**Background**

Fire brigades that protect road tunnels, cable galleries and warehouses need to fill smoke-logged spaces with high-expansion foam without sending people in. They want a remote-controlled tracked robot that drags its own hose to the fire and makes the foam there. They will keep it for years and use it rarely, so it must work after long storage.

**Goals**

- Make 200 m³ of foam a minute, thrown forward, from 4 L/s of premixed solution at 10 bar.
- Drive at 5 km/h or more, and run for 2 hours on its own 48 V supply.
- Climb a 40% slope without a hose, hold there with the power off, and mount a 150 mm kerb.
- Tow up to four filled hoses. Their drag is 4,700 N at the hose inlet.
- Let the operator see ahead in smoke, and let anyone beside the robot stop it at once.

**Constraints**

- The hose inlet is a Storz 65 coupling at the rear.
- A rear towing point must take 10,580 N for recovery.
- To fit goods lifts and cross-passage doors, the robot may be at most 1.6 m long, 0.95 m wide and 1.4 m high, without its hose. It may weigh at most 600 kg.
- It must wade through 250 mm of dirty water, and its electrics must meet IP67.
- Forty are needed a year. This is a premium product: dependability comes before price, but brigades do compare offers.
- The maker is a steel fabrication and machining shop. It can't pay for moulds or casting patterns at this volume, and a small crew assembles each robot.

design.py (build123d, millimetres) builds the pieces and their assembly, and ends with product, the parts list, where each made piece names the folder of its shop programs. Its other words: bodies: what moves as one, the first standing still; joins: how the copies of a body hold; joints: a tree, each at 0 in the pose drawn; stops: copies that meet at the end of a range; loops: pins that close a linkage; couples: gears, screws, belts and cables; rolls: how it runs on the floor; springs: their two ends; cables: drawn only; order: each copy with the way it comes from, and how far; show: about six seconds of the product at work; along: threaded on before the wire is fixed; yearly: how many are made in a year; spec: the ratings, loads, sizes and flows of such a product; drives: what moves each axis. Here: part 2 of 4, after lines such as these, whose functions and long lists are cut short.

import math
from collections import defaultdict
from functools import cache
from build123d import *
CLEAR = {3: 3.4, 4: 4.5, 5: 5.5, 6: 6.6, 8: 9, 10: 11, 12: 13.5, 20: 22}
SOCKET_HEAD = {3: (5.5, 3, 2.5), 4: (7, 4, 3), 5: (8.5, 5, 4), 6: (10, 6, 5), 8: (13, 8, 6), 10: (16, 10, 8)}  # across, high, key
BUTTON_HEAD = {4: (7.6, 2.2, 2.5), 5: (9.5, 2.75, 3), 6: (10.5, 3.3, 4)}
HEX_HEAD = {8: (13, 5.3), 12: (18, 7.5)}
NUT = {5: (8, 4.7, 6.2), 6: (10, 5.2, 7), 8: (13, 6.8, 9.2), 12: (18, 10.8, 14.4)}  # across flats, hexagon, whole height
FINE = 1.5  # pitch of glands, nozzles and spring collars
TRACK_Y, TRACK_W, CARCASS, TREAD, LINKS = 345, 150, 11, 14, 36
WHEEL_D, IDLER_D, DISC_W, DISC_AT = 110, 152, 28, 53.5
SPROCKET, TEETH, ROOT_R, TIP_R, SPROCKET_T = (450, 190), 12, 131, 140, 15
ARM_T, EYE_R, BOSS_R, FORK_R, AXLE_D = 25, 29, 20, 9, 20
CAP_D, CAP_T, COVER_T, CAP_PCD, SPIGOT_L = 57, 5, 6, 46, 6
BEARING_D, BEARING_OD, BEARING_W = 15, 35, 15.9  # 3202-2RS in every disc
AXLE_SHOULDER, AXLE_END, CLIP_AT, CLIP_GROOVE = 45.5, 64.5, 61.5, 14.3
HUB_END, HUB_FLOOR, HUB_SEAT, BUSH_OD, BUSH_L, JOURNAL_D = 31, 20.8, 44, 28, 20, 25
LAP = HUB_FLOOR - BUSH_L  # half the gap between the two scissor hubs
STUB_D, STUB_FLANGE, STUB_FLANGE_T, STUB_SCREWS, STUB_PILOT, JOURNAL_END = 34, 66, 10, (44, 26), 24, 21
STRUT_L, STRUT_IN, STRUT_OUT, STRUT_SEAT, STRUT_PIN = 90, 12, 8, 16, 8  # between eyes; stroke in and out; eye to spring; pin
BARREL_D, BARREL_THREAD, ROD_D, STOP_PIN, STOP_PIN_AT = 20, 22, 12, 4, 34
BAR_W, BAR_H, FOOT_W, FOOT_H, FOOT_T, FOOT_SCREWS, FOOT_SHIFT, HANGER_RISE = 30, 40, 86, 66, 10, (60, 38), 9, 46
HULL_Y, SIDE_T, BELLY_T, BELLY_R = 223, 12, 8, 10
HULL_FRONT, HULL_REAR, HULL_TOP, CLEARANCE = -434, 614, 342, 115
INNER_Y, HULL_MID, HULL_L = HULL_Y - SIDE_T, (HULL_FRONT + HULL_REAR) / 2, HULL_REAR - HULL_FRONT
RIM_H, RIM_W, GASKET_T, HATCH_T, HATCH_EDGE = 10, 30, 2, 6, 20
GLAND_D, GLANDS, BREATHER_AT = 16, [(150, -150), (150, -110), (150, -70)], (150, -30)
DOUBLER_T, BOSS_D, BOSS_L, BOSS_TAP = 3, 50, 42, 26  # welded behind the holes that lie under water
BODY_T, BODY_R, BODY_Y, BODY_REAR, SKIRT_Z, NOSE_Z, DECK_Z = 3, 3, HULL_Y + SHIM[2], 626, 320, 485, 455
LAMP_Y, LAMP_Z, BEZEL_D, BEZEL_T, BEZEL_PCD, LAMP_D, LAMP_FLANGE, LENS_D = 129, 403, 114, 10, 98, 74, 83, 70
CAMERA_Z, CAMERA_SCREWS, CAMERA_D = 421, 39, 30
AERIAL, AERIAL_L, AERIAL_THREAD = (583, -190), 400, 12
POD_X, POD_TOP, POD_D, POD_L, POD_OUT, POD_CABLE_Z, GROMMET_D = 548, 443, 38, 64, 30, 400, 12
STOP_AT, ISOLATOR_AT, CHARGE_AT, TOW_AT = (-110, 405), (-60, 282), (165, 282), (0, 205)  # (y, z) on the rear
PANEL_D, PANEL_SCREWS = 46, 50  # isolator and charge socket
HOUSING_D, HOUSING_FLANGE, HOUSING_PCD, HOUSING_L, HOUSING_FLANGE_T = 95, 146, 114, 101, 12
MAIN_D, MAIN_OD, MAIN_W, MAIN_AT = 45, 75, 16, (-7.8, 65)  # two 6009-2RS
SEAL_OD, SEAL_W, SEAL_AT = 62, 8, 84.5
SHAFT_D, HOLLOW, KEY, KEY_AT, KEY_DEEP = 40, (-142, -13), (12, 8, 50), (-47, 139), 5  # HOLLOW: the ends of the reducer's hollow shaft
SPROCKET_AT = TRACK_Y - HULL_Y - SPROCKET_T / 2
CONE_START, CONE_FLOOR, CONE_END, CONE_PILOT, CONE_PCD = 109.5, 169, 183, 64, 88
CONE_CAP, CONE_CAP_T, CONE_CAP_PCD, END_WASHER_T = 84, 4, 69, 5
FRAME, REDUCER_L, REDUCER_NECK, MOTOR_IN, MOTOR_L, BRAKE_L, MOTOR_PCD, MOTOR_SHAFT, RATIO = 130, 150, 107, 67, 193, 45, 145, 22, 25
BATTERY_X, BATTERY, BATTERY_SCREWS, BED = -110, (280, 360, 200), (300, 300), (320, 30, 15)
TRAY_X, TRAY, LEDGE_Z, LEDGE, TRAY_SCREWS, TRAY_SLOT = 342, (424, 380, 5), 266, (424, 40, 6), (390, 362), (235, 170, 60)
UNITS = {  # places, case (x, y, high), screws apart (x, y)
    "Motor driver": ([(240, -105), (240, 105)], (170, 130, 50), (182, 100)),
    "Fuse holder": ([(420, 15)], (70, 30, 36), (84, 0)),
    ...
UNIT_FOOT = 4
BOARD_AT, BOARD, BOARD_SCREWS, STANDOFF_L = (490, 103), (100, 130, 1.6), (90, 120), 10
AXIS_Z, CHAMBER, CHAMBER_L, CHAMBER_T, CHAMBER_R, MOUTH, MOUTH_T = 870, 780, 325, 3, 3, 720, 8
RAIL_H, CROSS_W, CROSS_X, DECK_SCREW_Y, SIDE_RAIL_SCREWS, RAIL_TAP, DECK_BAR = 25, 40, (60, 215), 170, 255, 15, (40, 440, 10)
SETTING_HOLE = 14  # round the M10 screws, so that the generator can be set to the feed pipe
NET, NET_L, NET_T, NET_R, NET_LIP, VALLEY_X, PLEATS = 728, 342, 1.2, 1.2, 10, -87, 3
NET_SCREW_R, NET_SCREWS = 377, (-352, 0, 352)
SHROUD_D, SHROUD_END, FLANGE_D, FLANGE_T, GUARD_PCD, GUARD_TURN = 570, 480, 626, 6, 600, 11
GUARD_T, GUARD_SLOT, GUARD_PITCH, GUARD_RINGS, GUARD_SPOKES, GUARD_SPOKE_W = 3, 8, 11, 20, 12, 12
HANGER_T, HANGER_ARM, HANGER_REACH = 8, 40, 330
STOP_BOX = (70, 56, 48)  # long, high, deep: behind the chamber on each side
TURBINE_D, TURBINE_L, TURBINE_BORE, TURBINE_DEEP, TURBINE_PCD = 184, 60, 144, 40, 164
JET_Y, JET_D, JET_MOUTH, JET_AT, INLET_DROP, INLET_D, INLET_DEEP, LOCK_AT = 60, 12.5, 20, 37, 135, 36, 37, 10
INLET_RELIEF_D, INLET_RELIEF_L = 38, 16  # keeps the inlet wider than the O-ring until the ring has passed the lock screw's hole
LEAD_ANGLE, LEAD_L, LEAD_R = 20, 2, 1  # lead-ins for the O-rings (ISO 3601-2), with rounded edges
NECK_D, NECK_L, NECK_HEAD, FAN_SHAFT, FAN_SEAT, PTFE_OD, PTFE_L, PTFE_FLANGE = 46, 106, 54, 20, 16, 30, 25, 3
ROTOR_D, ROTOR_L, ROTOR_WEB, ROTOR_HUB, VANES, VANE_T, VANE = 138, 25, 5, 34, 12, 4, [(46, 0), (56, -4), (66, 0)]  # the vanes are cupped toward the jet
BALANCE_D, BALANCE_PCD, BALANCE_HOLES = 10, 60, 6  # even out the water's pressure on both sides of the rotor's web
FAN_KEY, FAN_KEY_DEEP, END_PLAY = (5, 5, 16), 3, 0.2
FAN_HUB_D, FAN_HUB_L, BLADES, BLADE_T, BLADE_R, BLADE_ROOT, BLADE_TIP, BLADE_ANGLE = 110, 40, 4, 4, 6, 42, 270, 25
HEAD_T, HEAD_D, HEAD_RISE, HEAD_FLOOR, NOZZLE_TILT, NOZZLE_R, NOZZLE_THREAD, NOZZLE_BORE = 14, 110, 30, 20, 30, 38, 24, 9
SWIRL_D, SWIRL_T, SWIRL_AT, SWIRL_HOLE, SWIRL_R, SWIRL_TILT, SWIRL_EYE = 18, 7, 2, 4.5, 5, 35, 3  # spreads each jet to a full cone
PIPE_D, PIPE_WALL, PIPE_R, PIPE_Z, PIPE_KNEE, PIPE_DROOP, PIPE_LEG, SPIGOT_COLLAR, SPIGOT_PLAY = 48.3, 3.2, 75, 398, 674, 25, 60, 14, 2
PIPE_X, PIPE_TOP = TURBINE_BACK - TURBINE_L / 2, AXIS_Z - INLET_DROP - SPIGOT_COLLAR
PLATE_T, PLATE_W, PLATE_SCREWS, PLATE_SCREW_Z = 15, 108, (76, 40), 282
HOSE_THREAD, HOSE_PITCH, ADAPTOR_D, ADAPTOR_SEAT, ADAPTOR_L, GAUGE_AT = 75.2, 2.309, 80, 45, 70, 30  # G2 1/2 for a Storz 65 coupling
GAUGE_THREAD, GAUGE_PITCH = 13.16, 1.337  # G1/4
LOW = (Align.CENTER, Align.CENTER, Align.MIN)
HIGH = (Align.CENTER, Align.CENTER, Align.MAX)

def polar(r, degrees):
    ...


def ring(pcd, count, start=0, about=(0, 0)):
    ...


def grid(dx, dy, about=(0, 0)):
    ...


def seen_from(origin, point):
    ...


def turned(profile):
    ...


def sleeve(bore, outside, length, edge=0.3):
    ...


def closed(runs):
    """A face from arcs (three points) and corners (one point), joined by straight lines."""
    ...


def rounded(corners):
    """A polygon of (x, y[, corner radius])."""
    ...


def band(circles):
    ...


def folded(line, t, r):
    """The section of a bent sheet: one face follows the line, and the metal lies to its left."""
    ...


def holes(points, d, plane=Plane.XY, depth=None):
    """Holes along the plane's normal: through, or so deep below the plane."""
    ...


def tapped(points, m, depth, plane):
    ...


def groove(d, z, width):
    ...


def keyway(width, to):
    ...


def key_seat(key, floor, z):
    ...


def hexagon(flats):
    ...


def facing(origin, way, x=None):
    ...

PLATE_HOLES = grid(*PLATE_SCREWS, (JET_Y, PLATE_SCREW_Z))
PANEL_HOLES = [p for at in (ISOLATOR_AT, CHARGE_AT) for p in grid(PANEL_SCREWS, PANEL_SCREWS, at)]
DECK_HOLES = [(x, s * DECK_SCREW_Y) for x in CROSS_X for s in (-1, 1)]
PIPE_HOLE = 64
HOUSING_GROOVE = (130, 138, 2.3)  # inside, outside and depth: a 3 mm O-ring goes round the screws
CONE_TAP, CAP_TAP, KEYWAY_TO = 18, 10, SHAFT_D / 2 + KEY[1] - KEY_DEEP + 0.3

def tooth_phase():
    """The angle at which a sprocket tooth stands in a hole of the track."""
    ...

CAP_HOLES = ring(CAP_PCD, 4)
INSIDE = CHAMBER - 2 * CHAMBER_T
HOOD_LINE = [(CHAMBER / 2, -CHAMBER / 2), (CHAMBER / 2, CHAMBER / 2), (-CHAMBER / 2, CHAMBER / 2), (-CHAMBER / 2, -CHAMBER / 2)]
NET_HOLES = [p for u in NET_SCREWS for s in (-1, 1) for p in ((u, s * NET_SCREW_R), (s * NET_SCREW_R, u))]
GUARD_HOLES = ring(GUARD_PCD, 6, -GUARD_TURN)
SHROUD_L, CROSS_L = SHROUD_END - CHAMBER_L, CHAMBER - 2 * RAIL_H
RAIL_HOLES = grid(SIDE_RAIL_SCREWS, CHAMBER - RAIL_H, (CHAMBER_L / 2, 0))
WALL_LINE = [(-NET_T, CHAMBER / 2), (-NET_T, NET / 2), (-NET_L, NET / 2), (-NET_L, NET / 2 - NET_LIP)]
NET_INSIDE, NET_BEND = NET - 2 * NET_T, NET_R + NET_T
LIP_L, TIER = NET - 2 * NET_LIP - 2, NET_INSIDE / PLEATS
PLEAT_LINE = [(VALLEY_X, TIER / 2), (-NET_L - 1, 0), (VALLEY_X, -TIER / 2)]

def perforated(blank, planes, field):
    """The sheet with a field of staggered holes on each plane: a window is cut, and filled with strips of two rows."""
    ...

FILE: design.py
WALL_FIELD = (NET - NET_T, NET_L - 2 * NET_BEND)
WALL_PLANE = Plane((-NET_L / 2, 0, NET / 2), x_dir=(0, 1, 0), z_dir=(0, 0, -1))
PLEAT_HALF = math.atan2(TIER / 2, VALLEY_X - PLEAT_LINE[1][0])
PLEAT_NOSE = NET_BEND / math.tan(PLEAT_HALF)
PLEAT_FIELD = (NET_INSIDE, math.dist(*PLEAT_LINE[:2]) - PLEAT_NOSE)
PLEAT_LEGS = {s: Vector(math.cos(PLEAT_HALF), 0, s * math.sin(PLEAT_HALF)) for s in (1, -1)}
PLEAT_PLANES = [Plane(Vector(*PLEAT_LINE[1]) + leg * (PLEAT_NOSE + PLEAT_FIELD[1] / 2), x_dir=(0, 1, 0), z_dir=Vector(0, s, 0).cross(leg)) for s, leg in PLEAT_LEGS.items()]


@cache
def make_net_wall():
    root = (NET_BEND - NET_L, NET / 2)
    with BuildPart() as wall:
        extrude(Pos(0, -NET / 2, 0) * (Plane.XZ * folded([*WALL_LINE[:2], root], NET_T, NET_R)), WALL_FIELD[0], dir=(0, 1, 0))
        extrude(Plane.XZ * folded([root, *WALL_LINE[2:]], NET_T, NET_R), LIP_L / 2, both=True)
        holes([(y, NET_SCREW_R) for y in NET_SCREWS], CLEAR[8], Plane.YZ)
    return perforated(wall.part, [WALL_PLANE], WALL_FIELD)


@cache
def make_net_pleat():
    with BuildPart() as pleat:
        extrude(Plane.XZ * folded(PLEAT_LINE, NET_T, NET_R), NET_INSIDE / 2, both=True)
    return perforated(pleat.part, PLEAT_PLANES, PLEAT_FIELD)


@cache
def make_chamber_hood():
    with BuildPart() as hood:
        extrude(folded(HOOD_LINE, CHAMBER_T, CHAMBER_R), CHAMBER_L)
    return hood.part


@cache
def make_chamber_floor():
    with BuildPart() as floor:
        Box(CHAMBER_L, INSIDE, CHAMBER_T, align=(Align.MIN, Align.CENTER, Align.MIN))
        holes(DECK_HOLES, SETTING_HOLE)
        holes(RAIL_HOLES, CLEAR[6])
        holes([(PIPE_X, JET_Y)], PIPE_HOLE)
    return floor.part


@cache
def make_chamber_mouth():
    with BuildPart() as mouth:
        with BuildSketch():
            RectangleRounded(INSIDE, INSIDE, CHAMBER_R)
            RectangleRounded(MOUTH, MOUTH, 10, mode=Mode.SUBTRACT)
        extrude(amount=MOUTH_T)
        holes(NET_HOLES, 8)
    return mouth.part


@cache
def make_chamber_back():
    with BuildPart() as back:
        with BuildSketch():
            RectangleRounded(INSIDE, INSIDE, CHAMBER_R)
            Circle(SHROUD_D / 2 - CHAMBER_T, mode=Mode.SUBTRACT)
        extrude(amount=CHAMBER_T)
    return back.part


@cache
def make_shroud():
    with BuildPart() as shroud:
        Cylinder(SHROUD_D / 2, SHROUD_L, align=LOW)
        holes([(0, 0)], SHROUD_D - 2 * CHAMBER_T)
    return shroud.part


@cache
def make_shroud_flange():
    with BuildPart() as flange:
        Cylinder(FLANGE_D / 2, FLANGE_T, align=LOW)
        holes([(0, 0)], SHROUD_D + 0.4)
        holes(GUARD_HOLES, CLEAR[8])
    return flange.part


@cache
def make_stop_box():  # open to the rear and to the shroud, so that the contacts can go in
    half, deep = STOP_BOX[1] / 2, STOP_BOX[2]
    with BuildPart() as box:
        extrude(Plane.YZ * folded([(half, -deep), (half, 0), (-half, 0), (-half, -deep)], CHAMBER_T, CHAMBER_R), STOP_BOX[0] / 2, both=True)
        holes([(0, 0)], 22.3)
    return box.part


@cache
def make_fan_guard():
    slots = []
    for k in range(GUARD_RINGS):
        r = SHROUD_D / 2 - GUARD_SLOT - k * GUARD_PITCH
        gap = math.degrees((GUARD_SLOT + GUARD_SPOKE_W) / 2 / r)
        for spoke in range(GUARD_SPOKES):
            a, b = spoke * 360 / GUARD_SPOKES + gap, (spoke + 1) * 360 / GUARD_SPOKES - gap
            end = [[Vector(*polar(r, at)) + Vector(*polar(GUARD_SLOT / 2, at + turn + q)) for q in (0, 90, 180)] for at, turn in ((b, 0), (a, 180))]
            sides = [[end[1][2], Vector(*polar(r + GUARD_SLOT / 2, (a + b) / 2)), end[0][0]], [end[0][2], Vector(*polar(r - GUARD_SLOT / 2, (a + b) / 2)), end[1][0]]]
            slots.append(closed([sides[0], end[0], sides[1], end[1]]).outer_wire())
    with BuildPart() as guard:
        extrude(Face(Wire.make_circle(FLANGE_D / 2), slots), GUARD_T, dir=(0, 0, 1))
        holes(GUARD_HOLES, CLEAR[8])
    return guard.part


@cache
def make_turbine_hanger():
    with BuildPart() as hanger:
        with BuildSketch() as star:
            Circle(TURBINE_D / 2)
            with PolarLocations(HANGER_REACH / 2, 3, 90):
                Rectangle(HANGER_REACH, HANGER_ARM)
            fillet(star.vertices().filter_by(lambda v: math.hypot(v.X, v.Y) < TURBINE_D and abs(v.Y) > 1), 20)
        extrude(amount=HANGER_T)
        holes([(0, 0)], NECK_D + 1)
        holes(ring(TURBINE_PCD, 6), 6)
    return hanger.part


@cache
def make_cross_rail():
    with BuildPart() as rail:
        Box(CROSS_W, CROSS_L, RAIL_H, align=LOW)
        holes(grid(0, 2 * DECK_SCREW_Y), SETTING_HOLE)
    return rail.part


@cache
def make_side_rail():
    with BuildPart() as rail:
        Box(CHAMBER_L, RAIL_H, RAIL_H, align=LOW)
        tapped(grid(SIDE_RAIL_SCREWS, 0), 6, RAIL_TAP, Plane.XY.offset(RAIL_H))
    return rail.part


# ---------------------------------------------------------------- turbine, fan and feed: z points forward from the turbine's back face
POCKET_FLOOR, INLET_W = TURBINE_L - TURBINE_DEEP, TURBINE_D - 2 * JET_Y
TURBINE_OUTLINE = [(0, 0, TURBINE_D / 2), (8 - TURBINE_D / 2, 8 - INLET_DROP, 8), (INLET_W - TURBINE_D / 2 - 8, 8 - INLET_DROP, 8), (INLET_W - TURBINE_D / 2 + 12, -104, -12)]
LEAD_SLOPE = math.tan(math.radians(LEAD_ANGLE))
INLET_SEAT_AT = INLET_RELIEF_L + (INLET_RELIEF_D - INLET_D) / 2 / LEAD_SLOPE
CHAMBER_WALL = [(TURBINE_BORE / 2 + LEAD_L * LEAD_SLOPE, 0, LEAD_R), (TURBINE_BORE / 2, -LEAD_L, LEAD_R), (TURBINE_BORE / 2, -TURBINE_DEEP)]
INLET_WALL = [(INLET_RELIEF_D / 2 + LEAD_L * LEAD_SLOPE, 0, LEAD_R), (INLET_RELIEF_D / 2, -LEAD_L, LEAD_R), (INLET_RELIEF_D / 2, -INLET_RELIEF_L, LEAD_R),
              (INLET_D / 2, -INLET_SEAT_AT, LEAD_R), (INLET_D / 2, -INLET_DEEP)]
NECK_END = POCKET_FLOOR - NECK_L
NECK = [(PTFE_OD, NECK_END, 0.5), (NECK_D - 0.5, NECK_END, 1), (NECK_D - 0.5, -1), (NECK_D + 0.07, 0), (NECK_D + 0.07, POCKET_FLOOR - 3), (NECK_HEAD, POCKET_FLOOR - 3),
        (NECK_HEAD, POCKET_FLOOR, 0.3), (PTFE_OD, POCKET_FLOOR, 0.5), (PTFE_OD, POCKET_FLOOR - PTFE_L - 7), (FAN_SHAFT + 2, POCKET_FLOOR - PTFE_L - 7),
        (FAN_SHAFT + 2, NECK_END + PTFE_L + 1), (PTFE_OD, NECK_END + PTFE_L + 1)]
PTFE_BORE = FAN_SHAFT + 0.25  # closes by 0.1 when the bush is pressed in, and as much again when it is warm
PTFE_BUSH = [(PTFE_BORE, -PTFE_L, 0.5), (PTFE_OD + 0.08, -PTFE_L, 0.8), (PTFE_OD + 0.08, 0), (40, 0), (40, PTFE_FLANGE), (PTFE_BORE, PTFE_FLANGE, 0.5)]
ROTOR_AT, FAN_AT = POCKET_FLOOR + PTFE_FLANGE + END_PLAY, NECK_END - PTFE_FLANGE - END_PLAY
SHAFT_THREADS = [(ROTOR_AT + ROTOR_L - 4, ROTOR_AT + ROTOR_L + 20), (FAN_AT - FAN_HUB_L + 4, FAN_AT - FAN_HUB_L - 20)]
TURBINE_SHAFT = [(0, SHAFT_THREADS[1][1]), (12, SHAFT_THREADS[1][1], 1.2), (12, SHAFT_THREADS[1][0]), (FAN_SEAT - 0.02, SHAFT_THREADS[1][0], 0.5), (FAN_SEAT - 0.02, FAN_AT),
                 (FAN_SHAFT - 0.02, FAN_AT, 0.5), (FAN_SHAFT - 0.02, ROTOR_AT, 0.5), (FAN_SEAT - 0.02, ROTOR_AT), (FAN_SEAT - 0.02, SHAFT_THREADS[0][0], 0.5),
                 (12, SHAFT_THREADS[0][0]), (12, SHAFT_THREADS[0][1], 1.2), (0, SHAFT_THREADS[0][1])]
FAN_KEY_AT, FAN_KEYWAY_TO = (ROTOR_AT + 10, FAN_AT - FAN_HUB_L / 2), FAN_SEAT / 2 + 2.3
ROTOR_BLANK, FAN_HUB = sleeve(FAN_SEAT, ROTOR_D, ROTOR_L, 0.5), sleeve(FAN_SEAT, FAN_HUB_D, FAN_HUB_L, 0.5)
BLADE_LINE, BLADE_FLARE, BLADE_TANG = [(-65, 0), (32, 0), (32 + polar(42, -15)[0], polar(42, -15)[1])], 120, 26
BLADE_STEM = [(-BLADE_TANG, BLADE_ROOT), (BLADE_TANG, BLADE_ROOT), (BLADE_TANG, BLADE_FLARE), (BLADE_LINE[0][0], BLADE_FLARE), (-BLADE_TANG, BLADE_ROOT + 22, 15)]
HEAD_NOSE = HEAD_RISE + (HEAD_D / 2 - 20) * math.tan(math.radians(NOZZLE_TILT))
SPRAY_HEAD = [(0, HEAD_FLOOR), (76, HEAD_FLOOR), (76, -8, 2), (TURBINE_BORE - 0.1, -8, 1), (TURBINE_BORE - 0.1, 0), (TURBINE_D, 0), (TURBINE_D, HEAD_T, 1),
              (HEAD_D, HEAD_T), (HEAD_D, HEAD_RISE), (40, HEAD_NOSE), (0, HEAD_NOSE)]
HEAD_GROOVE = (TURBINE_BORE - 4, -5.4, 3.4)  # for a 2.5 mm O-ring
NOZZLE_SEAT_Z = HEAD_RISE + (HEAD_D / 2 - NOZZLE_R) * math.tan(math.radians(NOZZLE_TILT))
NOZZLE_SEATS = [Pos(0, 0, HEAD_NOSE), *[Rot(0, 0, 45 + 90 * k) * Pos(NOZZLE_R, 0, NOZZLE_SEAT_Z) * Rot(0, NOZZLE_TILT, 0) for k in range(4)]]
NOZZLE_TAIL, NOZZLE_HEX, NOZZLE_L, PORT_TAP, PORT_DEEP = 14, (27, 10), 32, 18, 33
NOZZLE = [(SWIRL_D, -NOZZLE_TAIL, 0.3), (NOZZLE_THREAD, -NOZZLE_TAIL, 1), (NOZZLE_THREAD, 0), (30, 0), (30, NOZZLE_HEX[1]), (23, NOZZLE_HEX[1]), (23, NOZZLE_L, 3),
          (NOZZLE_BORE, NOZZLE_L, 1.5), (NOZZLE_BORE, NOZZLE_L - 6), (SWIRL_D - 2, NOZZLE_L - 8.1), (SWIRL_D - 2, SWIRL_AT), (SWIRL_D, SWIRL_AT)]
NOZZLE_GROOVE = (NOZZLE_THREAD - 2.2, -3, 3)
SWIRL_CORE = [(SWIRL_EYE, -SWIRL_T), (SWIRL_D + 0.05, -SWIRL_T, 0.3), (SWIRL_D + 0.05, 0, 0.3), (SWIRL_EYE, 0)]
SWIRL_WAYS = [Plane(Rot(0, 0, 90 * k) * Pos(SWIRL_R, 0, -SWIRL_T / 2) * Rot(SWIRL_TILT, 0, 0)) for k in range(4)]
PIPE_WAY = Vector(1, 0, 0).rotate(Axis.Y, PIPE_DROOP)  # the hose leaves downward, so that it doesn't kink
PIPE_END = Vector(PIPE_KNEE, 0, PIPE_Z) + PIPE_WAY * PIPE_LEG
PIPE_ID = PIPE_D - 2 * PIPE_WALL
PIPE_SPIGOT = [(25, -SPIGOT_COLLAR, 6), (PIPE_D, -SPIGOT_COLLAR), (PIPE_D, -SPIGOT_PLAY, 0.5), (INLET_D - 0.1, -SPIGOT_PLAY),
               (INLET_D - 0.1, INLET_DEEP - SPIGOT_PLAY, 1), (25, INLET_DEEP - SPIGOT_PLAY)]
SPIGOT_GROOVES = [(INLET_D - 5, LOCK_AT - 4.5, 9), (INLET_D - 4.8, 26, 4)]  # for the lock screw and a 3 mm O-ring
ADAPTOR = [(PIPE_ID, 0), (PIPE_D, 0), (PIPE_D, 15), (ADAPTOR_D, 15, 2), (ADAPTOR_D, ADAPTOR_SEAT), (HOSE_THREAD, ADAPTOR_SEAT), (HOSE_THREAD, ADAPTOR_L, 1.8), (62, ADAPTOR_L), (PIPE_ID, ADAPTOR_SEAT)]
ADAPTOR_GROOVE = (71.6, ADAPTOR_SEAT, 5)


def vane():
    with BuildSketch() as blade:
        SlotArc(Edge.make_three_point_arc(*VANE), VANE_T)
    return blade.sketch.face()


def seal_bore_section(wall):
    """Half the section of a bore whose wall is given from the mouth down, as (radius, z[, edge radius])."""
    rim = wall[0][0] + LEAD_L
    return rounded([(0, LEAD_L), (rim, LEAD_L), (rim, 0), *wall, (0, wall[-1][1])])


def seal_bore(wall, mouth):
    revolve(mouth * Rot(90, 0, 0) * seal_bore_section(wall), Axis(mouth), mode=Mode.SUBTRACT)


@cache
def make_turbine_body():
    inlet = facing((-JET_Y, -INLET_DROP, 0), (0, -1, 0))
    with BuildPart() as body:
        extrude(band(TURBINE_OUTLINE), TURBINE_L)
        seal_bore(CHAMBER_WALL, Pos(0, 0, TURBINE_L))
        holes([(0, 0)], NECK_HEAD + 0.4, Plane.XY.offset(POCKET_FLOOR), 3)
        holes([(0, 0)], NECK_D)
        holes(ring(TURBINE_PCD, 6), CLEAR[6])
        seal_bore(INLET_WALL, inlet.location * Pos(0, TURBINE_L / 2))
        holes([(0, JET_AT)], JET_D, inlet, INLET_DROP - 20)
        with Locations(inlet.location * Pos(0, JET_AT, -INLET_DEEP)):
            Cone(0, JET_MOUTH / 2, JET_MOUTH / 2, align=HIGH, mode=Mode.SUBTRACT)
        holes([(0, 0)], 8, facing((-TURBINE_D / 2, LOCK_AT - INLET_DROP, TURBINE_L / 2), (-1, 0, 0)), INLET_W / 2)
    return body.part


@cache
def make_bearing_neck():
    with BuildPart() as neck:
        revolve(turned(NECK))
    return neck.part


@cache
def make_turbine_bush():
    with BuildPart() as bush:
        revolve(turned(PTFE_BUSH))
    return bush.part


@cache
def make_turbine_shaft():
    with BuildPart() as shaft:
        revolve(turned(TURBINE_SHAFT))
        for z in FAN_KEY_AT:
            key_seat(FAN_KEY, FAN_SEAT / 2 - FAN_KEY_DEEP, z)
    return shaft.part


@cache
def make_turbine_rotor():
    with BuildPart() as rotor:
        revolve(turned(ROTOR_BLANK))
        revolve(turned([(ROTOR_HUB, ROTOR_WEB), (ROTOR_D, ROTOR_WEB), (ROTOR_D, ROTOR_L), (ROTOR_HUB, ROTOR_L)]), mode=Mode.SUBTRACT)
        extrude([Pos(0, 0, ROTOR_WEB) * Rot(0, 0, k * 360 / VANES) * vane() for k in range(VANES)], ROTOR_L - ROTOR_WEB, dir=(0, 0, 1))
        holes(ring(BALANCE_PCD, BALANCE_HOLES), BALANCE_D)
        keyway(FAN_KEY[0], FAN_KEYWAY_TO)
    return rotor.part


@cache
def make_spray_head():
    with BuildPart() as head:
        revolve(turned(SPRAY_HEAD))
        groove(*HEAD_GROOVE)
        holes(ring(TURBINE_PCD, 6), CLEAR[6])
        for seat in NOZZLE_SEATS:
            holes([(0, 0)], NOZZLE_THREAD, Plane(seat), PORT_TAP)
            holes([(0, 0)], NOZZLE_THREAD - FINE, Plane(seat), PORT_DEEP)
    return head.part


@cache
def make_nozzle():
    with BuildPart() as nozzle:
        revolve(turned(NOZZLE))
        groove(*NOZZLE_GROOVE)
        extrude(Pos(0, 0, -NOZZLE_L) * hexagon(NOZZLE_HEX[0]), 3 * NOZZLE_L, mode=Mode.INTERSECT)
    return nozzle.part


@cache
def make_swirl_core():
    with BuildPart() as core:
        revolve(turned(SWIRL_CORE))
        for way in SWIRL_WAYS:
            holes([(0, 0)], SWIRL_HOLE, way)
    return core.part


BLADE_SEATS = [Rot(0, 0, k * 360 / BLADES) * Pos(0, 0, FAN_HUB_L / 2) * Rot(0, 180 + BLADE_ANGLE, 0) for k in range(BLADES)]


@cache
def make_fan_hub():
    with BuildPart() as hub:
        revolve(turned(FAN_HUB))
        keyway(FAN_KEY[0], FAN_KEYWAY_TO)
        with Locations(*[seat * Pos(0, BLADE_ROOT) for seat in BLADE_SEATS]):
            Box(2 * FAN_HUB_D, FAN_HUB_D, BLADE_T + 0.2, align=(Align.CENTER, Align.MIN, Align.CENTER), mode=Mode.SUBTRACT)
    return hub.part


@cache
def make_fan_blade():
    with BuildPart() as blade:
        extrude(Pos(0, BLADE_FLARE, 0) * (Plane.XZ * folded(BLADE_LINE, BLADE_T, BLADE_R)), BLADE_TIP - BLADE_FLARE, dir=(0, 1, 0))
        extrude(rounded(BLADE_STEM), BLADE_T)
    return blade.part


@cache
def make_feed_pipe():
    with BuildPart() as pipe:
        with BuildLine(Plane.XZ) as path:
            FilletPolyline((PIPE_END.X, PIPE_END.Z), (PIPE_KNEE, PIPE_Z), (PIPE_X, PIPE_Z), (PIPE_X, PIPE_TOP), radius=PIPE_R)
        with BuildSketch(Plane(PIPE_END, z_dir=PIPE_WAY)):
            Circle(PIPE_D / 2)
            Circle(PIPE_ID / 2, mode=Mode.SUBTRACT)
        sweep(path=path.wire())
    return pipe.part


@cache
def make_pipe_spigot():
    with BuildPart() as spigot:
        revolve(turned(PIPE_SPIGOT))
        for each in SPIGOT_GROOVES:
            groove(*each)
    return spigot.part


@cache
def make_inlet_adaptor():
    with BuildPart() as adaptor:
        revolve(turned(ADAPTOR))
        groove(*ADAPTOR_GROOVE)
        holes([(0, GAUGE_AT)], GAUGE_THREAD, Plane.YZ.offset(ADAPTOR_D / 2), ADAPTOR_D / 2)
    return adaptor.part


@cache
def make_pipe_plate():  # a saddle that takes the hose's drag into the hull
    half = [(PLATE_W / 2, PLATE_SCREW_Z - 36, 16), (PLATE_W / 2, SKIRT_Z, 16), (38, PIPE_Z, 4)]
    with BuildPart() as plate:
        extrude(rounded([(JET_Y + s * y, z, r) for s in (1, -1) for y, z, r in half[::s]]), PLATE_T)
        holes(PLATE_HOLES, CLEAR[8])
        holes([(JET_Y, PIPE_Z)], PIPE_D + 0.4)
    return plate.part


# ---------------------------------------------------------------- bought: screws, bearings and seals
@cache
def make_socket_screw(m, length, shoulder=None):
    """ISO 4762, or with a shoulder (diameter, length) ISO 7379."""
    d, k, key = (13, 5.5, 4) if shoulder else SOCKET_HEAD[m]
    neck = [(m, 0), (shoulder[0], 0), (shoulder[0], shoulder[1])] if shoulder else [(m, 0)]
    base = neck[-1][1]
    with BuildPart() as screw:
        revolve(turned([(0, -length), (m, -length, 0.4), *neck, (d, base), (d, base + k, 0.5), (0, base + k)]))
        extrude(Pos(0, 0, base + k) * hexagon(key), -0.55 * k, mode=Mode.SUBTRACT)
    return screw.part


@cache
def make_button_screw(m, length):
    d, k, key = BUTTON_HEAD[m]
    with BuildPart() as screw:
        revolve(turned([(0, -length), (m, -length, 0.4), (m, 0), (d, 0), (d, 0.15 * k), (0.8 * d, 0.65 * k), (0.45 * d, k), (0, k)]))
        extrude(Pos(0, 0, k) * hexagon(key), -0.6 * k, mode=Mode.SUBTRACT)
    return screw.part


@cache
def make_hex_bolt(m, length):
    with BuildPart() as bolt:
        extrude(hexagon(HEX_HEAD[m][0]), HEX_HEAD[m][1])
        Cylinder(m / 2, length, align=HIGH)
    return bolt.part


@cache
def make_set_screw():
    with BuildPart() as screw:
        revolve(turned([(0, -16), (8, -16, 1.2), (8, 0), (0, 0)]))
        extrude(hexagon(4), -4, mode=Mode.SUBTRACT)
    return screw.part


@cache
def make_nut(m):
    flats, high, whole = NUT[m]
    with BuildPart() as nut:
        extrude(hexagon(flats), high)
        Cylinder(0.47 * flats, whole, align=LOW)
        holes([(0, 0)], m)
    return nut.part


@cache
def make_ring(bore, outside, width, edge=0.3):
    """A bearing's ring, a bush, a washer or a lip seal."""
    with BuildPart() as part:
        revolve(turned(sleeve(bore, outside, width, edge)))
    return part.part


@cache
def make_o_ring(bore, cord):
    with BuildPart() as seal:
        Torus((bore + cord) / 2, cord / 2)
    return seal.part


@cache
def make_grommet(panel=2 * BODY_T):
    half = panel / 2
    with BuildPart() as grommet:
        revolve(turned([(8, half + 2, 0.4), (16, half + 2, 0.8), (16, half), (GROMMET_D, half), (GROMMET_D, -half), (16, -half), (16, -half - 2, 0.8), (8, -half - 2, 0.4)]))
    return grommet.part


@cache
def make_circlip():
    with BuildPart() as clip:
        with BuildSketch():
            with Locations((0, 0.45)):
                Circle(CLIP_GROOVE / 2 + 1.75)
            with Locations(*grid(7, 0, (0, -8))):
                RectangleRounded(3.6, 4.6, 1)
            Circle(CLIP_GROOVE / 2, mode=Mode.SUBTRACT)
            Rectangle(3.5, BEARING_D, align=(Align.CENTER, Align.MAX), mode=Mode.SUBTRACT)
        extrude(amount=1)
    return clip.part


@cache
def make_key(width, high, length):
    with BuildPart() as key:
        with BuildSketch(Plane.YZ):
            SlotOverall(length, width, rotation=90)
        extrude(amount=high)
    return key.part


SPRING_PIN_D = 4  # nominal diameter: that of the drilled hole
SPRING_PIN_L = 20  # length
SPRING_PIN_WALL = 0.8  # wall thickness
SPRING_PIN_CHAMFER = 0.75  # length of the tapered ends
SPRING_PIN_SLOT = 0.48  # slot width, fitted

def make_spring_pin_pin():
    with BuildPart() as pin:
        with Locations((0, 0, -SPRING_PIN_L / 2)):
            Cylinder(SPRING_PIN_D / 2, SPRING_PIN_L)
            chamfer(pin.edges().filter_by(GeomType.CIRCLE), SPRING_PIN_CHAMFER, 0.5 * SPRING_PIN_WALL)
            Cylinder(SPRING_PIN_D / 2 - SPRING_PIN_WALL, SPRING_PIN_L, mode=Mode.SUBTRACT)
        with Locations((0, -SPRING_PIN_D / 2, -SPRING_PIN_L / 2)):
            Box(SPRING_PIN_SLOT, SPRING_PIN_D, SPRING_PIN_L, mode=Mode.SUBTRACT)
    return pin.part


@cache
def make_gland():
    with BuildPart() as gland:
        revolve(turned([(8, -8), (GLAND_D, -8), (GLAND_D, 0), (15.2, 0), (15.2, 5.5), (21.2, 5.5), (21.2, 25, 3), (8, 25)]))
        extrude(hexagon(19), 3.5)
        holes([(0, 0)], 8)
    return gland.part


@cache
def make_breather():
    with BuildPart() as vent:
        revolve(turned([(8, -8), (GLAND_D, -8), (GLAND_D, 0), (18, 0), (18, 12, 2), (0, 12), (0, 0), (8, 0)]))
        extrude(hexagon(19), 4)
    return vent.part


@cache
def make_standoff():
    with BuildPart() as standoff:
        extrude(hexagon(5.5), STANDOFF_L)
        Cylinder(1.5, 6, align=HIGH)
        holes([(0, 0)], 3, Plane.XY.offset(STANDOFF_L), 7)
    return standoff.part


def eye(collar, high, inside, thick):
    with BuildPart() as part:
        Cylinder(collar / 2, high, align=LOW)
        with Locations(Pos(0, 0, high + inside / 2 + 0.5) * Rot(90, 0, 0)):
            Torus((inside + thick) / 2, thick / 2)
        split(bisect_by=Plane.XY)
    return part.part


@cache
def make_tow_eye():
    blank = eye(40, 16, 40, 16)
    with BuildPart() as bolt:
        add(blank)
        Cylinder(10, 30, align=HIGH)
    return bolt.part


@cache
def make_ring_nut():
    blank = eye(17, 7, 16, 5)
    with BuildPart() as nut:
        add(blank)
        holes([(0, 0)], 6, Plane.XY.offset(9), 9)
    return nut.part


# ---------------------------------------------------------------- bought: drives and electrics
MOTOR_PLANE = Plane((-REDUCER_NECK, 0, -MOTOR_IN), x_dir=(0, 1, 0), z_dir=(-1, 0, 0))  # the motor's flange, in the reducer's coordinates
MOTOR_KEY, CLAMP_D = (6, 6, 32), 56
CLAMP_SCREW = facing((-18, 6, -14), (0, 1, 0))  # in the clamping hub of the reducer's input


@cache
def make_reducer_case():
    with BuildPart() as case:
        Box(REDUCER_L, FRAME, 2 * MOTOR_IN, align=HIGH)
        fillet(case.edges().filter_by(Axis.Z), 12)
        revolve(turned(sleeve(MAIN_OD - 9, MAIN_OD - 0.1, 4)))
        with BuildSketch(MOTOR_PLANE):
            RectangleRounded(FRAME, FRAME, 10)
        extrude(amount=-14)
        with Locations(MOTOR_PLANE):
            Cylinder(45, REDUCER_NECK - REDUCER_L / 2, align=HIGH)
        holes([(0, 0)], 60.1)
        holes([(0, 0)], 112, Plane.XY.offset(-29.9), 70)
        holes([(0, 0)], 40.1, MOTOR_PLANE, REDUCER_NECK - 30)
        holes([(0, 0)], 80.1, MOTOR_PLANE, 4)
        holes([(0, 0)], CLAMP_D + 2, MOTOR_PLANE, 23.1)
        holes([(0, 0)], 11, Plane(MOTOR_PLANE.location * CLAMP_SCREW.location).offset(MOTOR_IN), MOTOR_IN)
        holes(ring(HOUSING_PCD, 6), 10, Plane.XY, 22)
        holes(ring(MOTOR_PCD, 4, 45), 8, MOTOR_PLANE, 14)
    return case.part


@cache
def make_reducer_output():
    start, end = (z + SIDE_T for z in HOLLOW)
    with BuildPart() as output:
        revolve(turned([(SHAFT_D, start), (60, start), (60, -46), (110, -46, 3), (110, -30), (60, -30), (60, end), (SHAFT_D, end, 0.5)]))
        keyway(KEY[0], KEYWAY_TO)
    return output.part


@cache
def make_reducer_input():
    with BuildPart() as pinion:
        revolve(turned([(0, -74), (40, -74, 5), (40, -23), (CLAMP_D, -23), (CLAMP_D, -5), (0, -5)]))
        with Locations((0, 0, -23)):
            Box(CLAMP_D, 2, 18, align=(Align.MAX, Align.CENTER, Align.MIN), mode=Mode.SUBTRACT)  # slit
        for d, top, deep in ((10.6, 30, 30), (CLEAR[6], 0, 6), (6, 0, 30)):
            holes([(0, 0)], d, CLAMP_SCREW.offset(top), deep)
        holes([(0, 0)], MOTOR_SHAFT, Plane.XY, 52)
        with Locations((0, 0, -52)):
            Box(MOTOR_SHAFT / 2 + 2.8, MOTOR_KEY[0], 52, align=(Align.MIN, Align.CENTER, Align.MIN), mode=Mode.SUBTRACT)
    return pinion.part


@cache
def make_motor_stator():
    with BuildPart() as stator:
        with BuildSketch():
            RectangleRounded(FRAME, FRAME, 10)
        extrude(amount=12)
        Cylinder(40, 3.5, align=HIGH)
        Cylinder(56, MOTOR_L, align=LOW)
        with Locations((0, 0, 24)):
            with PolarLocations(58, 24, 7.5):
                Box(8, 4, MOTOR_L - 36, align=LOW)  # cooling ribs
        with Locations((0, 66, 110)):
            Box(56, 28, 60)  # terminal box
        holes([(0, 0)], 25.1)
        holes([(0, 0)], 68, Plane.XY.offset(MOTOR_L - 19.9), MOTOR_L - 39.8)
        holes(ring(MOTOR_PCD, 4, 45), CLEAR[8], Plane.XY.offset(12), 12)
    return stator.part


@cache
def make_motor_rotor():
    with BuildPart() as rotor:
        revolve(turned([(0, -50), (MOTOR_SHAFT, -50, 1), (MOTOR_SHAFT, -5), (25, -5), (25, 20), (66, 20), (66, MOTOR_L - 20), (25, MOTOR_L - 20), (25, MOTOR_L), (19, MOTOR_L),
                        (19, MOTOR_L + BRAKE_L + 8), (0, MOTOR_L + BRAKE_L + 8)]))
        with Locations((MOTOR_SHAFT / 2 - 3.5, 0, -28)):
            Box(MOTOR_KEY[1], MOTOR_KEY[0], MOTOR_KEY[2], align=(Align.MIN, Align.CENTER, Align.CENTER))  # its key
    return rotor.part


@cache
def make_motor_brake():
    with BuildPart() as brake:
        revolve(turned([(19.2, 0), (124, 0), (124, 8), (112, 8), (112, 16), (124, 16), (124, BRAKE_L, 3), (19.2, BRAKE_L)]))
    return brake.part


@cache
def make_motor_encoder():
    with BuildPart() as encoder:
        revolve(turned([(19.2, 0), (60, 0), (60, 20, 2), (0, 20), (0, 10), (19.2, 10)]))
    return encoder.part


@cache
def make_battery():
    with BuildPart() as pack:
        Box(*BATTERY, align=LOW)
        fillet(pack.edges().filter_by(Axis.Z), 10)
        with Locations(*grid(0, BATTERY_SCREWS[1])):
            Box(BED[0], 50, 5, align=LOW)
        holes(grid(*BATTERY_SCREWS), CLEAR[8])
        with Locations((BATTERY[0] / 2, 0, 172)):
            Box(30, 70, 30)  # keyed power socket
    return pack.part


@cache
def make_unit(name):
    """A cased unit on a foot plate."""
    _, (x, y, high), screws = UNITS[name]
    with BuildPart() as unit:
        Box(x, y, high, align=LOW)
        fillet(unit.edges().filter_by(Axis.Z), 26 if name == "Contactor" else 4)
        Box(max(screws[0] + 12, 24), max(screws[1] + 12, 24), UNIT_FOOT, align=LOW)
        holes(grid(*screws), CLEAR[5])
        if name in ("Motor driver", "Converter"):
            with Locations((0, 0, high)):
                with GridLocations(0, 12, 1, int(y / 12) - 1):
                    Box(x, 6, 16, mode=Mode.SUBTRACT)  # fins
    return unit.part


def panel_unit(front):
    with BuildPart() as unit:
        with BuildSketch():
            RectangleRounded(PANEL_SCREWS + 12, PANEL_SCREWS + 12, 6)
        extrude(amount=4)
        revolve(turned([(0, -44), (PANEL_D, -44, 2), (PANEL_D, 4), *front]))
        holes(grid(PANEL_SCREWS, PANEL_SCREWS), CLEAR[5])
    return unit.part


@cache
def make_isolator():
    blank = panel_unit([(PANEL_D, 14, 2), (0, 14)])
    with BuildPart() as switch:
        add(blank)
        with BuildSketch(Plane.XY.offset(14)):
            SlotOverall(PANEL_D, 12, rotation=90)
        extrude(amount=16)
    return switch.part


@cache
def make_charge_socket():
    return panel_unit([(40, 4), (40, 12), (PANEL_D, 12), (PANEL_D, 26, 2), (0, 26)])


@cache
def make_stop_button():
    with BuildPart() as button:
        revolve(turned([(0, -13), (22, -13), (22, 0), (29.5, 0), (29.5, 11, 1), (18, 11), (18, 20), (0, 20)]))
        revolve(Plane.XZ * rounded([(0, 20), (20, 20, 1.5), (20, 39, 9), (0, 39)]))
    return button.part


@cache
def make_stop_contacts():
    with BuildPart() as contacts:
        Cylinder(14.5, 11, align=LOW)
        holes([(0, 0)], 22)
        with Locations((0, 0, 11)):
            Box(30, 38, 33, align=LOW)
    return contacts.part


@cache
def make_headlight():
    with BuildPart() as lamp:
        revolve(turned([(0, -50), (LAMP_D, -50, 10), (LAMP_D, 0), (LAMP_FLANGE, 0), (LAMP_FLANGE, 4), (LENS_D - 1, 4), (LENS_D - 1, 1), (LENS_D - 5, 1), (46, -12), (18, -20), (14, -10), (0, -8)]))
    return lamp.part


@cache
def make_headlight_lens():
    with BuildPart() as lens:
        revolve(Plane.XZ * closed([[Vector(0, 1)], [Vector(LENS_D / 2 - 0.5, 1)], [Vector(LENS_D / 2 - 0.5, 5), Vector(LENS_D / 4, 8), Vector(0, 9)]]))
    return lens.part


@cache
def make_camera():
    with BuildPart() as camera:
        Box(50, 50, 55, align=HIGH)
        revolve(turned([(0, 0), (CAMERA_D, 0), (CAMERA_D, 6, 0.5), (24, 6), (22, 4), (0, 4)]))  # with a germanium window
        holes(grid(CAMERA_SCREWS, CAMERA_SCREWS), 4, Plane.XY, 10)
    return camera.part


@cache
def make_aerial():
    with BuildPart() as aerial:
        revolve(turned([(0, -20), (AERIAL_THREAD, -20), (AERIAL_THREAD, 0), (34, 0), (34, 4, 1), (20, 4), (18, 60), (8, 180), (6, AERIAL_L, 1), (0, AERIAL_L)]))
    return aerial.part


@cache
def make_receiver_pod():
    with BuildPart() as pod:
        revolve(turned([(0, -POD_L), (POD_D, -POD_L, 1), (POD_D, 0, 1), (6, 0), (6, 10), (0, 10)]))
    return pod.part


@cache
def make_hose_coupling():  # Storz 65, lugs 81 apart
    with BuildPart() as coupling:
        revolve(turned([(HOSE_THREAD, 0), (88, 0, 2), (88, 36), (118, 44), (118, 68, 3), (92, 68), (92, 60), (62, 60), (62, 25), (HOSE_THREAD, 25)]))
        for turn in (0, 180):
            revolve(Rot(0, 0, turn) * turned([(96, 68), (108, 68), (108, 84, 1), (81, 84), (81, 78), (96, 78)]), revolution_arc=40)
    return coupling.part


@cache
def make_gauge():
    with BuildPart() as gauge:
        Cylinder(GAUGE_THREAD / 2, 13, align=HIGH)
        Box(14, 14, 16, align=LOW)
        with Locations(Pos(0, 0, 44) * Rot(90, 0, 0)):
            Cylinder(31.5, 28)
    return gauge.part


# ---------------------------------------------------------------- where each copy stands, and in which order it goes in
PLACES, BODIES, JOINS, JOINTS, STOPS, LOOPS, COUPLES, SPRINGS, DRIVES, ORDER = defaultdict(list), defaultdict(list, frame=[]), [], [], [], [], [], [], [], []
SIDES = {"left": -1, "right": 1}
UP, DOWN, AHEAD, BEHIND, ACROSS = (0, 0, 1), (0, 0, -1), (-1, 0, 0), (1, 0, 0), (0, 1, 0)


def place(origin, way, x=None):
    return facing(origin, way, x).location


def in_lane(side, point, way=-1, out=0.0):
    """At a point of that side's track plane, with z along way * y, and so far out of the plane."""
    return place((point[0], side * TRACK_Y + way * out, point[1]), (0, way, 0))


def spread(at, points, z=0.0):
    return [at * Pos(*p, z) for p in points]


def flipped(at):
    return at * Rot(180, 0, 0)


def way_of(at, sign=1):
    return [round(sign * v, 6) for v in Plane(at).z_dir]


def put(name, places, body="frame"):
    copies = []
    for at in places if isinstance(places, list) else [places]:
        PLACES[name].append(at)
        copies.append(f"{name}-{len(PLACES[name])}")
    BODIES[body] += copies
    return copies


def move(steps, copies, way, travel=150):
    """way: a direction, or a list of moves from the place outward."""
    how = {} if not steps else {"path": way} if isinstance(way[0], (list, tuple)) else {"from": way, "travel": travel}
    steps.append({"put": copies, **how})


def fit(steps, name, places, body="frame", way=None, travel=150, **joins):
    """Copies that go in together, from their own +z unless told otherwise; joins are kind=other copy."""
    copies = put(name, places, body)
    move(steps, copies, way or way_of(PLACES[name][-1]), travel)
    JOINS.extend([copy, other, kind] for copy in copies for kind, others in joins.items() for other in ([others] if isinstance(others, str) else others))
    return copies[0]


def fit_group(steps, name, inner, way, travel=300):
    steps.append({"group": name, "steps": inner})
    move(steps, [f"@{name}"], way, travel) if len(steps) > 1 else steps.append({"put": [f"@{name}"]})


def hinge(name, on, at, axis=ACROSS, **more):
    JOINTS.append({"name": name, "type": "hinge", "on": on, "moves": name, "at": tuple(at.position), "axis": axis, **more})


def fit_hull():
    hull = []
    belly = fit(hull, "Hull belly", Pos())
    sides = [fit(hull, "Hull side", place((0, s * (INNER_Y + SIDE_T / 2) + SIDE_T / 2, 0), (0, -1, 0)), way=(0, s, 0), weld=belly) for s in SIDES.values()]
    for s, side in zip(SIDES.values(), sides):
        fit(hull, "Side doubler", place((0, s * (INNER_Y - DOUBLER_T / 2) + DOUBLER_T / 2, 0), (0, -1, 0)), travel=260, way=UP, weld=[side, belly])
    rear = place((HULL_REAR, 0, 0), BEHIND)
    fit(hull, "Tow boss", rear * Pos(*TOW_AT, -BELLY_T), way=UP, travel=200, weld=belly)
    fit(hull, "Battery bed", spread(Pos(), grid(0, BATTERY_SCREWS[1], (BATTERY_X, 0)), CLEARANCE + BELLY_T), travel=260, weld=belly)
    for s, side in zip(SIDES.values(), sides):
        fit(hull, "Tray ledge", Pos(TRAY_X, s * (INNER_Y - LEDGE[1] / 2), LEDGE_Z) * Rot(0, 0, 90 - 90 * s), weld=side)
    fit(hull, "Hull rim", Pos(0, 0, HULL_TOP), weld=[belly, *sides])
    fit_group(ORDER, "hull", hull, UP)
    fit(ORDER, "Tow eye", rear * Pos(*TOW_AT))
    for name, at in (("Isolator", ISOLATOR_AT), ("Charge socket", CHARGE_AT)):
        fit(ORDER, "Panel gasket", rear * Pos(*at))
        fit(ORDER, name, rear * Pos(*at, GASKET_T))
    fit(ORDER, "Sealing screw M5x12", spread(rear, PANEL_HOLES, GASKET_T + 4))


def fit_bearing(steps, name, at, inner_body, outer_body, way, travel=150):
    rings = put(f"{name} inner ring", at, inner_body) + put(f"{name} outer ring", at, outer_body)
    move(steps, rings, way, travel)
    return rings


def fit_drive(label, side):
    wall = place((SPROCKET[0], side * HULL_Y, SPROCKET[1]), (0, side, 0))
    turning, inside, out, inward = wall * Rot(0, 0, -side * tooth_phase()), wall * Pos(0, 0, -SIDE_T), (0, side, 0), (0, -side, 0)
    body, rotor_body, flange = f"{label} sprocket", f"{label} motor", inside * MOTOR_PLANE.location
    unit = []
    reducer = put("Reducer case", inside) + put("Reducer output", turning * Pos(0, 0, -SIDE_T), body) + put("Reducer input", flange, rotor_body)
    move(unit, reducer, UP)
    motor = put("Motor stator", flange) + put("Motor rotor", flange, rotor_body) + put("Motor brake", flange * Pos(0, 0, MOTOR_L)) + put("Motor encoder", flange * Pos(0, 0, MOTOR_L + BRAKE_L))
    move(unit, motor, AHEAD)
    fit(unit, "Socket screw M6x16", flange * CLAMP_SCREW.location, rotor_body)
    JOINS.append([reducer[2], motor[1], "clamp"])
    fit(unit, "Socket screw M8x25", spread(flange, ring(MOTOR_PCD, 4, 45), 12), travel=300)
    fit_group(ORDER, f"{label} gear motor", unit, [(0, -side * 50, 0), (0, 0, 60), (45, 0, 0), (0, 0, 240)])
    spindle, output = [], []
    shaft = fit(spindle, "Drive shaft", turning, body)
    rings = [fit_bearing(spindle, "Main bearing", wall * Pos(0, 0, z), body, "frame", way) for z, way in zip(MAIN_AT, (inward, out))]
    housing = fit(output, "Drive housing", wall)
    fit_group(output, f"{label} spindle", spindle, inward)
    JOINS.extend(join for inner, outer in rings for join in ([inner, shaft, "press"], [outer, housing, "press"]))
    for k in range(2):
        fit(output, "Shaft seal", wall * Pos(0, 0, SEAL_AT + k * SEAL_W), press=housing)
    fit(output, "Housing O-ring", wall * Pos(0, 0, HOUSING_GROOVE[2] / 2), way=inward)
    fit(output, "Drive key", [turning * Pos(SHAFT_D / 2 - KEY_DEEP, 0, z) for z in KEY_AT], body, way=tuple(Plane(turning).x_dir))
    fit_group(ORDER, f"{label} output", output, out)
    for name, z in (("Bonded seal", 0), ("Socket screw M10x40", 1.5)):
        fit(ORDER, name, spread(wall, ring(HOUSING_PCD, 6), HOUSING_FLANGE_T + z), travel=220)
    for name, z in (("End washer", 0), ("Hex bolt M12x25", END_WASHER_T)):
        fit(ORDER, name, flipped(turning * Pos(0, 0, HOLLOW[0] - z)), body, way=[(0, -side * 40, 0), (0, 0, 250)])
    hinge(body, "frame", in_lane(side, SPROCKET), (0, -1, 0))
    hinge(rotor_body, "frame", flange, AHEAD)
    COUPLES.append({"follows": rotor_body, "drive": body, "ratio": side * RATIO, "between": [reducer[2], reducer[1]], "unit": True})
    DRIVES.append({"joint": body, "by": motor[:2], "rated": 215, "peak": 640, "speed": 720, "brake": True})
    return turning


def fit_sprocket(label, side, turning):
    body, wheel = f"{label} sprocket", []
    fit(wheel, "Sprocket hub", turning, body)
    sprocket = fit(wheel, "Sprocket", turning * Pos(0, 0, SPROCKET_AT), body, way=(0, -side, 0))
    fit(wheel, "Socket screw M10x30", [flipped(at) for at in spread(turning, ring(CONE_PCD, 6, 30), SPROCKET_AT)], body)
    fit_group(ORDER, f"{label} drive wheel", wheel, (0, side, 0))
    fit(ORDER, "End washer", turning * Pos(0, 0, CONE_FLOOR), body)
    fit(ORDER, "Hex bolt M12x25", turning * Pos(0, 0, CONE_FLOOR + END_WASHER_T), body)
    fit(ORDER, "Sprocket cap", turning * Pos(0, 0, CONE_END), body)
    fit(ORDER, "Button screw M4x12", spread(turning, ring(CONE_CAP_PCD, 4), CONE_END + CONE_CAP_T), body)
    return sprocket


DISCS = defaultdict(list)


def fit_wheels(steps, side, point, arm, body, name, disc="Road wheel", turn=0):
    """An axle pressed into the arm, with a disc on its own bearing at each end."""
    axle = fit(steps, "Wheel axle", in_lane(side, point, side), body, press=arm)
    for way, word in ((side, "outer"), (-side, "inner")):
        wheel, at = f"{name} {word}", in_lane(side, point, way, DISC_AT) * Rot(0, 0, turn)
        fit(steps, "Hub cover", flipped(at * Pos(0, 0, -DISC_W / 2)), wheel, way=way_of(at))
        copy = fit(steps, disc, at, wheel)
        inner, outer = fit_bearing(steps, "Wheel bearing", at * Pos(0, 0, AXLE_SHOULDER - DISC_AT), body, wheel, way_of(at))
        JOINS.append([outer, copy, "press"])
        fit(steps, "Circlip", at * Pos(0, 0, CLIP_AT - DISC_AT), body, snap=axle)
        fit(steps, "Hub cap", at * Pos(0, 0, DISC_W / 2), wheel)
        fit(steps, "Button screw M4x40", spread(at, CAP_HOLES, DISC_W / 2 + CAP_T), wheel)
        hinge(wheel, body, at, (0, -1, 0))
        DISCS[side].append((wheel, copy))


def close_pivot(side, point, body, turn=0):
    at = in_lane(side, point, side) * Rot(0, 0, turn)
    fit(ORDER, "Pivot washer", at * Pos(0, 0, JOURNAL_END))
    fit(ORDER, "Hex bolt M8x16", at * Pos(0, 0, JOURNAL_END + 3))
    fit(ORDER, "Hub cap", at * Pos(0, 0, HUB_END), body)
    fit(ORDER, "Button screw M4x12", spread(at, CAP_HOLES, HUB_END + CAP_T), body)


def hubbed_arm(side, name, point, body):
    steps = []
    arm = fit(steps, name, in_lane(side, point), body)
    hub = fit(steps, "Pivot hub", in_lane(side, point, side), body, press=arm)
    for way in (-1, 1):
        fit(steps, "Pivot bush", in_lane(side, point, way, LAP), body, press=hub)
    return steps, arm


def fit_pin(steps, side, eye, body):
    fit(steps, "Strut pin", in_lane(side, eye, side, -ARM_T / 2), body)
    fit(steps, "Lock nut M6", in_lane(side, eye, -side, ARM_T / 2), body, way=[(0, -side * 13, 0), (0, 0, 30) if steps is ORDER else (100, 0, 0)])


def swing(pivot, eye, anchor, length):
    """The arm's turn about +y that brings its eye to that distance from the strut's other end."""
    a, b = seen_from(pivot, eye), seen_from(pivot, anchor)
    ra, rb = math.hypot(*a), math.hypot(*b)
    now = math.atan2(a[0] * b[1] - a[1] * b[0], a[0] * b[0] + a[1] * b[1])
    return round(math.degrees(math.copysign(math.acos((ra * ra + rb * rb - length * length) / (2 * ra * rb)), now) - now), 2)


def strut(side, name, springs, anchor, eye, on, arm):
    """A telescopic spring strut from its barrel's eye on one body to its rod's eye on an arm. springs: each with the distance of its seats from the eyes."""
    way = Vector(eye[0] - anchor[0], 0, eye[1] - anchor[1]).normalized()
    top = place((anchor[0], side * TRACK_Y, anchor[1]), way, Vector(ACROSS).cross(way))
    end, barrel_body, rod_body, steps = flipped(top * Pos(0, 0, STRUT_L)), f"{name} barrel", f"{name} rod", []
    barrel = fit(steps, "Strut barrel", top, barrel_body)
    rod = fit(steps, "Strut rod", end, rod_body, way=tuple(way))
    pin = fit(steps, "Stop pin", top * Pos(0, -SPRING_PIN_L / 2, STOP_PIN_AT) * Rot(90, 0, 0), rod_body, press=rod)
    for spring, seat in springs.items():
        coil_copy = fit(steps, spring, top * Pos(0, 0, seat), on, way=tuple(-way))
        SPRINGS.append({"copy": coil_copy, "from": [barrel_body, tuple((top * Pos(0, 0, seat)).position)], "to": [rod_body, tuple((end * Pos(0, 0, seat)).position)]})
    fit(steps, "Spring collar", top, barrel_body, way=tuple(-way))
    hinge(barrel_body, on, top)
    ends = {-STRUT_IN: [barrel, rod], STRUT_OUT: [barrel, pin]}
    JOINTS.append({"name": rod_body, "type": "slide", "on": barrel_body, "moves": rod_body, "at": tuple(end.position), "axis": tuple(way), "range": list(ends)})
    STOPS.extend({"joint": rod_body, "at": stroke, "between": pair} for stroke, pair in ends.items())
    LOOPS.append({"between": [rod_body, arm], "at": tuple(end.position), "axis": ACROSS})
    return steps, ends


def sprung_hinge(side, name, pivot, eye, anchor, strokes, **more):
    """An arm that the ground pushes against its strut, whose stroke ends its swing."""
    ends = {swing(pivot, eye, anchor, STRUT_L + stroke): pair for stroke, pair in strokes.items()}
    JOINTS.insert(0, {"name": name, "type": "hinge", "on": "frame", "moves": name, "at": tuple(in_lane(side, pivot).position), "axis": ACROSS, "range": sorted(ends), "holds_by": "load", **more})
    STOPS.extend({"joint": name, "at": angle, "between": pair} for angle, pair in ends.items())


def bracket(side, foot_at, shift, block, block_at):
    steps, wall = [], place((foot_at[0], side * HULL_Y, foot_at[1]), (0, side, 0))
    foot = fit(steps, "Bracket foot", wall)
    bar = fit(steps, "Bracket bar", Pos(0, 0, shift) * wall * Pos(0, 0, FOOT_T), weld=foot)
    return steps, fit(steps, block, in_lane(side, block_at), way=(0, side, 0), weld=bar), spread(wall, grid(*FOOT_SCREWS), FOOT_T)
